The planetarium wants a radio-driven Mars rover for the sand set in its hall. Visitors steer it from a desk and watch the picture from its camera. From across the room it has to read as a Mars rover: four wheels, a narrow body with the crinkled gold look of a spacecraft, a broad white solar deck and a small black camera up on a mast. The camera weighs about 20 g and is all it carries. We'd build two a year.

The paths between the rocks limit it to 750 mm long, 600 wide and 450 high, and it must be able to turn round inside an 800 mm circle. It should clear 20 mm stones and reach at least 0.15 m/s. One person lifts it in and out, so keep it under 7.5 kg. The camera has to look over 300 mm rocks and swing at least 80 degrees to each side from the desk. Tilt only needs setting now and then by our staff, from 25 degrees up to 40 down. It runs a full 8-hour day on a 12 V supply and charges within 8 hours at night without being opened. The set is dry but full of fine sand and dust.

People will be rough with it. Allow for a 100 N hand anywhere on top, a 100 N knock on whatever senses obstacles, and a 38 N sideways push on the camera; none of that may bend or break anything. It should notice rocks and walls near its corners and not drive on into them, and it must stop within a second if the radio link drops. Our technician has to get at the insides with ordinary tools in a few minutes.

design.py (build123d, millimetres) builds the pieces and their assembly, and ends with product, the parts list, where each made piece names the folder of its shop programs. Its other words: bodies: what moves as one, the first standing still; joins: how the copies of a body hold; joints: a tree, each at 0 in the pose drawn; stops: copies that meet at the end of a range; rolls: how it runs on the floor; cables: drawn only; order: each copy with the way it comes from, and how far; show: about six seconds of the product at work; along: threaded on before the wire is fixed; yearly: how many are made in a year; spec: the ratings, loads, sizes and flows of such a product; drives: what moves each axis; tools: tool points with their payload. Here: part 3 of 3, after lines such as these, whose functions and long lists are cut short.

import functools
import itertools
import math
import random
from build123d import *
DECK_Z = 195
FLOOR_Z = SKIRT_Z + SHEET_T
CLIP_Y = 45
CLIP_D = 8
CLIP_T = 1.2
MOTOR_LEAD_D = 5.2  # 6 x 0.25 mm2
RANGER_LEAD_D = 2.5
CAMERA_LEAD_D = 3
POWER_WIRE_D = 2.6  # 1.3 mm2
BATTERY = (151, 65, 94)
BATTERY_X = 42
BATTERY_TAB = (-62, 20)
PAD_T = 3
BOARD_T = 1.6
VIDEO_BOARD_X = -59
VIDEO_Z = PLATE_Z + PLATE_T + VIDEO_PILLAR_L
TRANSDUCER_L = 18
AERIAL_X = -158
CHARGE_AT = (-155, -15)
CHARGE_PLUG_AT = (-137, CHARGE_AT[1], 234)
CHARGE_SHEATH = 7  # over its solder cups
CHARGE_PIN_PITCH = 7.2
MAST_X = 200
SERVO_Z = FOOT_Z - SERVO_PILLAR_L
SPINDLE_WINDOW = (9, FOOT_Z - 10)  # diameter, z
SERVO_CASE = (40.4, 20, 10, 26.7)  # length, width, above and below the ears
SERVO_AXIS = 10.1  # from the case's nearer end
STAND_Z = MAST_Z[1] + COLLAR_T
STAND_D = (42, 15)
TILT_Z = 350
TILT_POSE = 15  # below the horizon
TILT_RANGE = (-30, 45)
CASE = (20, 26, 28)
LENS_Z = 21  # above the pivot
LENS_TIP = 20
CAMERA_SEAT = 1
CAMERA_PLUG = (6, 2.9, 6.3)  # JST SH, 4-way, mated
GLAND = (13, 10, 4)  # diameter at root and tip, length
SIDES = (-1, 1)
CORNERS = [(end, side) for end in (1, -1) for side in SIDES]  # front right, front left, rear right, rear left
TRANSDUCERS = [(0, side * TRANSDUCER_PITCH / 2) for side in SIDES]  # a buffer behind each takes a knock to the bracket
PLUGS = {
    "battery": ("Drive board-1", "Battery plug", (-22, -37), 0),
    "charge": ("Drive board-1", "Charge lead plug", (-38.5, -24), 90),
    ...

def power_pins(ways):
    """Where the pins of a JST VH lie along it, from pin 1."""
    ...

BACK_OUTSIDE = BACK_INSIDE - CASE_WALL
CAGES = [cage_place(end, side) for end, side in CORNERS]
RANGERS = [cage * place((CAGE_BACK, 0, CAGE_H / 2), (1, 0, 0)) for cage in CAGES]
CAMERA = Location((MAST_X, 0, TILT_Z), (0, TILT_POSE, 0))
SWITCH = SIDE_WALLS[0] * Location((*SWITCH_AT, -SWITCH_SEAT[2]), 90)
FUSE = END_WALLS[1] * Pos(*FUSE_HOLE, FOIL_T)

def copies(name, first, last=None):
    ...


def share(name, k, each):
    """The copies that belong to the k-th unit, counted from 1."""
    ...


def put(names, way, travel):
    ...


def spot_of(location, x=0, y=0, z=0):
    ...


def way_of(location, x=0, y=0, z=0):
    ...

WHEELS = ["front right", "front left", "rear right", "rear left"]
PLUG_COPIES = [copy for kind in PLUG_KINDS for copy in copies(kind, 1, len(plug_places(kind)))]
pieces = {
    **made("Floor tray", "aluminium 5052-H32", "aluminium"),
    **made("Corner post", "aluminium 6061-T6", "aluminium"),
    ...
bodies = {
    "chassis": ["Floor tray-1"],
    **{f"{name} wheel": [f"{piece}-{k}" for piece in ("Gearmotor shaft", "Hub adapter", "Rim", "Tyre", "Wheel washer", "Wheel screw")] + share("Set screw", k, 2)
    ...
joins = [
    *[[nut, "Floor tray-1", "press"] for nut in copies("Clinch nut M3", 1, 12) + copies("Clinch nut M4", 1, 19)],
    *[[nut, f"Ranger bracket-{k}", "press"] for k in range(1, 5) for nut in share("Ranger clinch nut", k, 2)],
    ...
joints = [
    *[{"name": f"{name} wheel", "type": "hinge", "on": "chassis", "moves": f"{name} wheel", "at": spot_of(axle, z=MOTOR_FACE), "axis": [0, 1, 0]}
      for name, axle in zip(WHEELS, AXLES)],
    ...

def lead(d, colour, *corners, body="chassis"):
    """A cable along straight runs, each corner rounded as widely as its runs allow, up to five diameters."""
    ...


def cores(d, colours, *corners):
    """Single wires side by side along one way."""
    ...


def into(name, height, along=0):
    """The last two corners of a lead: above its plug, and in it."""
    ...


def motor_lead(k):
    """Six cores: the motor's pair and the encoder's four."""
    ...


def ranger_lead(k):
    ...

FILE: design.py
def camera_lead():
    """Ready-made, with both plugs: it loops behind the head, runs under the stand and down the mast, and hangs slack for the pan and for lifting the deck."""
    window, channel, down = SPINDLE_WINDOW[1], STAND_Z + CAMERA_LEAD_D / 2, MAST_X + 3.3
    loop = [["camera", spot_of(CAMERA, x, 0, LENS_Z), way_of(CAMERA, x=-1)] for x in (CAMERA_SEAT - BOARD_T - CAMERA_PLUG[2], BACK_OUTSIDE - GLAND[2])]
    loop += [["mast", [MAST_X - 43, 0, TILT_Z - 6], [0, 0, -1]], ["mast", [MAST_X - STAND_D[0] / 2, 0, channel], [1, 0, 0]]]
    mast = lead(CAMERA_LEAD_D, "black", (MAST_X - 6.3, 0, channel), (down, 0, channel), (down, 0, window), (MAST_X - 11, 0, window), body="mast")
    socket = (VIDEO_BOARD_X + 11.5, -9)
    cable = lead(CAMERA_LEAD_D, "black", (156, 0, window - 10), (134, -12, window - 4), (100, -28, 170), (60, 22, 170), (10, -9, 170), (*socket, 170), (*socket, VIDEO_TOP))
    return {**cable, "through": loop + mast["through"] + cable["through"]}


def charge_wire(pole, colour):
    """pole is 1 for plus, -1 for minus; the loop under the deck lets it be lifted and unplugged."""
    (x, y), cup, apart = CHARGE_AT, spot_of(Pos(*CHARGE_PLUG_AT), -CHARGE_SHEATH, 0, pole * CHARGE_PIN_PITCH / 2), pole * (POWER_WIRE_D + 0.1) / 2
    low = 170 - apart
    return lead(POWER_WIRE_D, colour, cup, (x - apart, y, cup[2]), (x - apart, y, low), (-95, y - 5, low), (-95, -46, low),
                *into("charge", low, power_pins(2)[pole < 0]))


CLIP_Z = FLOOR_Z + CLIP_T + CLIP_D / 2
CLIP_RUN = (CLIP_Y + (CLIP_D - MOTOR_LEAD_D) / 2 - 0.1, CLIP_Y - (CLIP_D - RANGER_LEAD_D) / 2 + 0.1)  # motor lead, ranger lead
VIDEO_TOP = VIDEO_Z + BOARD_T + 7
MINUS, PLUS = ((BATTERY_X + BATTERY_TAB[0], side * BATTERY_TAB[1], FLOOR_Z + PAD_T + BATTERY[2] + 7) for side in SIDES)
FUSE_IN, FUSE_OUT = (spot_of(FUSE, x, 0, -35) for x in (-3, 3))
SWITCH_IN, SWITCH_OUT = (spot_of(SWITCH, x, 0, -20) for x in (0, 7))
FROM_SWITCH, TO_SWITCH, FROM_FUSE, FROM_MINUS = power_pins(4)  # in the battery plug
SERVO_OUTLET = (MAST_X + SERVO_AXIS, 0, SERVO_Z - SERVO_CASE[3] + 4)

# Rails
#   12 V battery rail, 10 A: battery plus, 10 A fuse, battery plug of the drive board, and from that plug to the main switch and back; 1.3 mm2 wires, one to a tab.
#   Charging, 14.6 V 2 A: the lead has its own plug on the drive board, and joins ahead of the switch through a diode, so the plug on the deck is dead.
#     A charger's voltage ahead of the diode holds the relay off, whatever the controller asks.
#   12 V motor rail, 6.6 A at most: behind the drive board's relay, which is open unless the controller holds it in. The controller's program, which is
#     no part of this design, must let it go when commands fail for 0.5 s, and stop a side whose encoder gives no pulse for 0.5 s.
#   5 V rail, 3 A: the drive board's converter; the link cable takes it to the control board. Under 11.5 V a voltage monitor turns it off, and
#     the relay with it, until the battery is back at 12.5 V; 0.3 mA still flow.
# Loads
#   Four wheel motors, 5.5 A and 4.8 N m stalled: a DRV8871 each, limited to 1.64 A or 1.3 N m, the two of a side on one command; six-core leads of 0.25 mm2.
#   Four encoders, 5 V 10 mA: the same leads, then the link cable to the controller's inputs.
#   Four rangers, 5 V 20 mA: three-core leads to the control board.
#   Pan servo, 5 V 1.6 A stalled: three-core lead to the control board.
#   Video and Wi-Fi board with the camera, 5 V 0.45 A: four-core lead with the serial line; the camera's lead and the aerial's coaxial lead plug into it.
# A day: electronics, relay and servo 3.9 W; wheels 5.6 W straight on sand (60 %), 18.5 W turning (20 %). That is 11 W, or 88 Wh of the 115 that the battery gives.
# Stop: the main switch breaks all but the charging lead. There are no brakes and no fan.
# The wires on battery, fuse holder and switch end in insulated push-on receptacles, drawn as plain ends
cables = [
    *[motor_lead(k) for k in range(4)],
    *[ranger_lead(k) for k in range(4)],
    camera_lead(),
    lead(POWER_WIRE_D, "red", PLUS, (*PLUS[:2], 162), (-190, FUSE_IN[1], 162), (-208, *FUSE_IN[1:]), FUSE_IN),
    lead(POWER_WIRE_D, "red", FUSE_OUT, (-210, *FUSE_OUT[1:]), *into("battery", 146, FROM_FUSE)),
    lead(POWER_WIRE_D, "red", SWITCH_IN, (SWITCH_IN[0], -38, SWITCH_IN[2]), (SWITCH_IN[0], -38, 100), (-36, -54, 126), (-70, -53, 142), (-210, -53, 143),
         *into("battery", 143, TO_SWITCH)),
    lead(POWER_WIRE_D, "red", SWITCH_OUT, (SWITCH_OUT[0], -43, SWITCH_OUT[2]), (SWITCH_OUT[0], -43, 90), (-36, -58, 120), (-70, -57, 137), (-218, -57, 139),
         *into("battery", 139, FROM_SWITCH)),
    lead(POWER_WIRE_D, "black", MINUS, (*MINUS[:2], 160), (-120, -24, 160), (-185, -24, 158), *into("battery", 146, FROM_MINUS)),
    charge_wire(1, "red"),
    charge_wire(-1, "black"),
    *[lead(1.2, "grey", *into("drive link", 142, 1.27 * (k - 9.5))[::-1], *into("control link", 142, 1.27 * (k - 9.5))) for k in range(20)],  # the link ribbon
    *cores(1.2, ("black", "red", "white", "yellow"), *into("video", 134)[::-1], (VIDEO_BOARD_X - 11.5, -9, 134), (VIDEO_BOARD_X - 11.5, -9, VIDEO_TOP)),
    *cores(1.2, ("brown", "red", "orange"), SERVO_OUTLET, (236, *SERVO_OUTLET[1:]), (236, 42, 108), (150, 44, 125),
           (110, 48, 155), (60, 34, 152), (0, 44, 152), (-60, 9, 150), *into("servo", 146)),
    lead(2, "black", (AERIAL_X, 0, DECK_Z - 10), (AERIAL_X, 0, 174), (-215, 25, 176), (-215, 50, 176), (-125, 48, 176), (-95, 10, 176),
         (VIDEO_BOARD_X, 44, 160), (VIDEO_BOARD_X, 28, 135), (VIDEO_BOARD_X, 28, VIDEO_Z + BOARD_T + 2.5)),
]

ABOVE, BELOW, AHEAD, BEHIND = (0, 0, 1), (0, 0, -1), (1, 0, 0), (-1, 0, 0)


def drive_steps(k, side):
    out = (0, side, 0)
    return [{"group": f"drive {k}", "steps": [
        {"put": [f"Gearmotor-{k}", f"Gearmotor shaft-{k}"]}, put(f"Motor seal-{k}", (0, -side, 0), 35),
        put(f"Motor bracket-{k}", out, 100), put(share("Motor screw", k, 4), out, 30),
        put(f"Felt washer-{k}", out, 30), put(f"Hub adapter-{k}", out, 30), put(share("Set screw", k, 2), BELOW, 20)]},
        put(f"@drive {k}", out, 80), put(share("Bracket screw", k, 4), BELOW, 20)]


def board_steps(board, *parts):
    plugs = [copy for copy, plug in zip(PLUG_COPIES, PLUGS.values()) if plug[0] == board]
    return [{"group": board, "steps": [{"put": [board]}, *parts, put(plugs, ABOVE, 15)]}, put(f"@{board}", ABOVE, 90)]


def end_wall_steps(k, name, end, *parts):
    out = (end, 0, 0)
    return [{"group": f"{name} wall", "steps": [{"put": [f"{name} panel-1"]}, put(f"{name} foil-1", out, 20), *parts]},
            put(f"@{name} wall", out, 20), put(share("End screw", k, 4), out, 20), put(f"Grommet-{k}", out, 20)]


def side_wall_steps(k, name, side):
    out = (0, side, 0)
    return [{"group": f"{name} wall", "steps": [{"put": [f"{name} panel-1"]}, put(f"{name} foil-1", out, 20), put([f"Wheel well-{k}", f"Wheel well-{k + 2}"], (0, -side, 0), 20),
                                                put(share("Deck cleat", k, 2), (0, -side, 0), 20), put(share("Cleat screw", k, 4), out, 20)]},
            put(f"@{name} wall", ABOVE, 160), put(share("Side screw", k, 8), out, 20)]


def ranger_steps(k):
    ahead, behind = way_of(CAGES[k - 1], x=1), way_of(CAGES[k - 1], x=-1)
    return [{"group": f"ranger {k}", "steps": [
        {"put": [f"Ranger bracket-{k}"]}, put(share("Ranger clinch nut", k, 2), ABOVE, 5), put(share("Ranger pillar", k, 2) + share("Ranger buffer", k, 2), ahead, 30),
        put(share("Ranger back screw", k, 4), behind, 15), put([f"Ranger board-{k}", f"Ranger socket-{k}", *share("Ranger transducer", k, 2)], ahead, 30),
        put(share("Ranger screw", k, 2), ahead, 30)]}]


def bar_steps(k, end):
    fitted = [step for n in (2 * k - 1, 2 * k) for step in (put(f"@ranger {n}", ABOVE, 30), put(share("Ranger bracket screw", n, 2), BELOW, 15))]
    return [*ranger_steps(2 * k - 1), *ranger_steps(2 * k), {"group": f"bar {k}", "steps": [{"put": [f"Sensor bar-{k}"]}, *fitted]},
            put(f"@bar {k}", (end, 0, 0), 40), put(share("Bar screw", k, 2), (end, 0, 0), 60)]


def wheel_steps(k, side):
    out = (0, side, 0)
    return [{"group": f"wheel {k}", "steps": [{"put": [f"Rim-{k}"]}, put(f"Tyre-{k}", out, 55)]},
            put(f"@wheel {k}", out, 40), put(f"Wheel washer-{k}", out, 15), put(f"Wheel screw-{k}", out, 30)]


order = [
    {"put": ["Floor tray-1"]},
    put(copies("Clinch nut M3", 1, 4), (0, 1, 0), 10), put(copies("Clinch nut M3", 5, 8), (0, -1, 0), 10),
    put(copies("Clinch nut M3", 9, 10), BEHIND, 10), put(copies("Clinch nut M3", 11, 12), AHEAD, 10), put(copies("Clinch nut M4", 1, 19), ABOVE, 40),
    *[step for k, (_, side) in enumerate(CORNERS, 1) for step in drive_steps(k, side)],
    put(copies("Corner post", 1, 4) + copies("Plate pillar", 1, 4) + copies("Battery stop", 1, 2), ABOVE, 50), put(copies("Floor screw", 1, 10), BELOW, 20),
    put(copies("Cable clip", 1, 6), ABOVE, 30), put(copies("Clip screw", 1, 6), BELOW, 20), put(copies("Clip nut", 1, 6), ABOVE, 30),
    {"group": "plate", "steps": [{"put": ["Board plate-1"]}, put(copies("Board pillar", 1, 8) + copies("Video pillar", 1, 4), ABOVE, 15),
                                 put(copies("Pillar screw", 1, 8) + copies("Video screw", 1, 4), BELOW, 15)]},
    put("@plate", ABOVE, 100), put(copies("Plate screw", 1, 4), ABOVE, 30),
    *board_steps("Drive board-1", put(copies("Motor driver", 1, 4), ABOVE, 10), put(copies("Heat sink", 1, 4), ABOVE, 10)),
    *board_steps("Control board-1"), put("Video board-1", ABOVE, 90),
    put(copies("Board screw", 1, 8) + copies("Video screw", 5, 8), ABOVE, 30),
    put("Battery pad-1", ABOVE, 150), put("Battery-1", ABOVE, 150), {"put": copies("Battery strap", 1, 2), "in_place": "threaded"},
    *end_wall_steps(1, "Front", 1), *end_wall_steps(2, "Rear", -1, put("Vent filter-1", AHEAD, 20)),
    put("Fuse holder-1", BEHIND, 45), put("Panel nut-1", AHEAD, 40),
    *side_wall_steps(1, "Right", -1), *side_wall_steps(2, "Left", 1),
    put(["Main switch-1", "Main switch rocker-1"], (0, -1, 0), 30),
    *bar_steps(1, 1), *bar_steps(2, -1), {"put": copies("Ranger lead tie", 1, 2), "in_place": "tied"},
    put(copies("Nose spacer", 1, 3), BELOW, 15), put("Nose plate-1", BELOW, 15), put(copies("Nose screw", 1, 3), BELOW, 20),
    *[step for k, (_, side) in enumerate(CORNERS, 1) for step in wheel_steps(k, side)],
    {"group": "spindle", "steps": [
        {"put": ["Pan spindle-1"]}, put(["Bearing outer ring-2", "Bearing inner ring-2"], BELOW, 60), put("Bearing spacer-1", BELOW, 50),
        put(["Bearing outer ring-1", "Bearing inner ring-1"], BELOW, 40), put("Circlip-1", BELOW, 30), put("Cable bush-1", BEHIND, 10)]},
    {"group": "servo", "steps": [
        {"put": ["Servo plate-1"]}, put(["Pan servo-1", "Pan servo output-1"], ABOVE, 40), put(copies("Servo washer", 1, 4), ABOVE, 25),
        put(copies("Servo screw", 1, 4), ABOVE, 25), put(copies("Servo nut", 1, 4), BELOW, 30), put(copies("Drive screw", 1, 2), ABOVE, 15), put("Coupling disc-1", ABOVE, 10)]},
    {"group": "camera", "steps": [{"put": ["Camera case-1"]}, put(["Camera module-1", "Camera lens-1"], way_of(CAMERA, x=-1), 35)]},
    {"group": "camera back", "steps": [{"put": ["Camera back-1"]}, put("Lead grip-1", way_of(CAMERA, x=1), 20)]},
    {"group": "deck", "steps": [
        {"put": ["Mast foot-1"]}, put("@spindle", ABOVE, 60), put("Deck-1", ABOVE, 45), put("Mast ring-1", ABOVE, 45), put(copies("Ring screw", 1, 3), ABOVE, 45),
        put("Aerial-1", ABOVE, 20), put("Aerial nut-1", BELOW, 15), put("Deck grommet-1", ABOVE, 20), put("Charge plug-1", AHEAD, 20),
        {"put": ["Charge lead tie-1"], "in_place": "tied"}, put("Mast tube-1", ABOVE, 35), put("Mast collar-1", ABOVE, 30),
        put(["Mast screw-1", "Collar screw-1"], (0, -1, 0), 15), put(["Mast screw-2", "Collar screw-2"], (0, 1, 0), 15),
        # The camera lead's small plug now goes in at the window, beside the spindle's open end, and straight up the mast; last it passes the camera's back.
        put("Camera stand-1", ABOVE, 15), put(copies("Stand screw", 1, 4), ABOVE, 40), put("@camera", (0, 1, 0), 30), put("Tilt screw-1", (0, -1, 0), 25),
        *[put(f"Tilt {piece}-1", (0, 1, 0), 15) for piece in ("washer", "disc spring", "nut")],
        put("@camera back", way_of(CAMERA, x=-1), 15), put(copies("Camera screw", 1, 2), way_of(CAMERA, x=-1), 20),
        put(copies("Servo pillar", 1, 3), BELOW, 30), put("@servo", BELOW, 30), put(copies("Servo plate screw", 1, 3), BELOW, 35)]},
    put("@deck", ABOVE, 110), put(copies("Wing washer", 1, 2), ABOVE, 20), put(copies("Deck screw", 1, 6) + copies("Wing screw", 1, 2), ABOVE, 20),
]

product = {
    "name": "Mars rover exhibit model",
    "yearly": 2,
    "pieces": pieces,
    "bodies": bodies,
    "joins": joins,
    "joints": joints,
    "stops": [{"joint": "tilt", "at": angle - TILT_POSE, "between": ["Camera case-1", "Camera stand-1"]} for angle in TILT_RANGE],
    # The speeds are the controller's limits; a wheel's peak is what its bridge's current limit gives.
    "drives": [
        *[{"joint": f"{name} wheel", "by": [f"Gearmotor-{k}", f"Gearmotor shaft-{k}"], "rated": 1.0, "peak": 1.3, "speed": 210} for k, name in enumerate(WHEELS, 1)],
        {"joint": "pan", "by": ["Pan servo-1", "Pan servo output-1"], "rated": 0.25, "peak": 0.8, "speed": 60},
    ],
    "tools": [{"on": "Camera case-1", "at": spot_of(CAMERA, LENS_TIP, 0, LENS_Z), "payload_kg": 0.02}],
    "rolls": {"along": [1, 0, 0], "wheels": [[f"{name} wheel", f"Tyre-{k}"] for k, name in enumerate(WHEELS, 1)]},
    "cables": cables,
    "order": order,
    "show": [
        {"move": {"roll": 250}, "seconds": 1.8},
        {"move": {"pan": -80, "tilt": 25}, "seconds": 1.4},
        {"move": {"pan": 60, "tilt": -35}, "seconds": 2.4},
        {"move": {"pan": 0, "tilt": 0, "roll": 0}, "seconds": 1.8},
    ],
    "spec": {"grams": 6500, "volts": 12, "watts": 11, "run_hours": 8, "loads": [
        {"on": "Deck-1", "newtons": 100, "way": list(BELOW), "at": [0, 0, DECK_Z]},  # a hand on the deck
        {"on": "Deck-1", "newtons": 100, "way": list(BELOW), "at": [-190, 245, DECK_Z]},  # the same on a wing's tip, where it almost tips the rover
        {"on": "Ranger transducer-2", "newtons": 100, "way": way_of(CAGES[0], x=-1), "at": spot_of(RANGERS[0], *TRANSDUCERS[1], TRANSDUCER_L)},  # a knock
        {"on": "Camera case-1", "newtons": 38, "way": [0, 1, 0], "at": spot_of(CAMERA, 0, -CASE[1] / 2, LENS_Z)},  # a push that tips the rover
    ]},
}
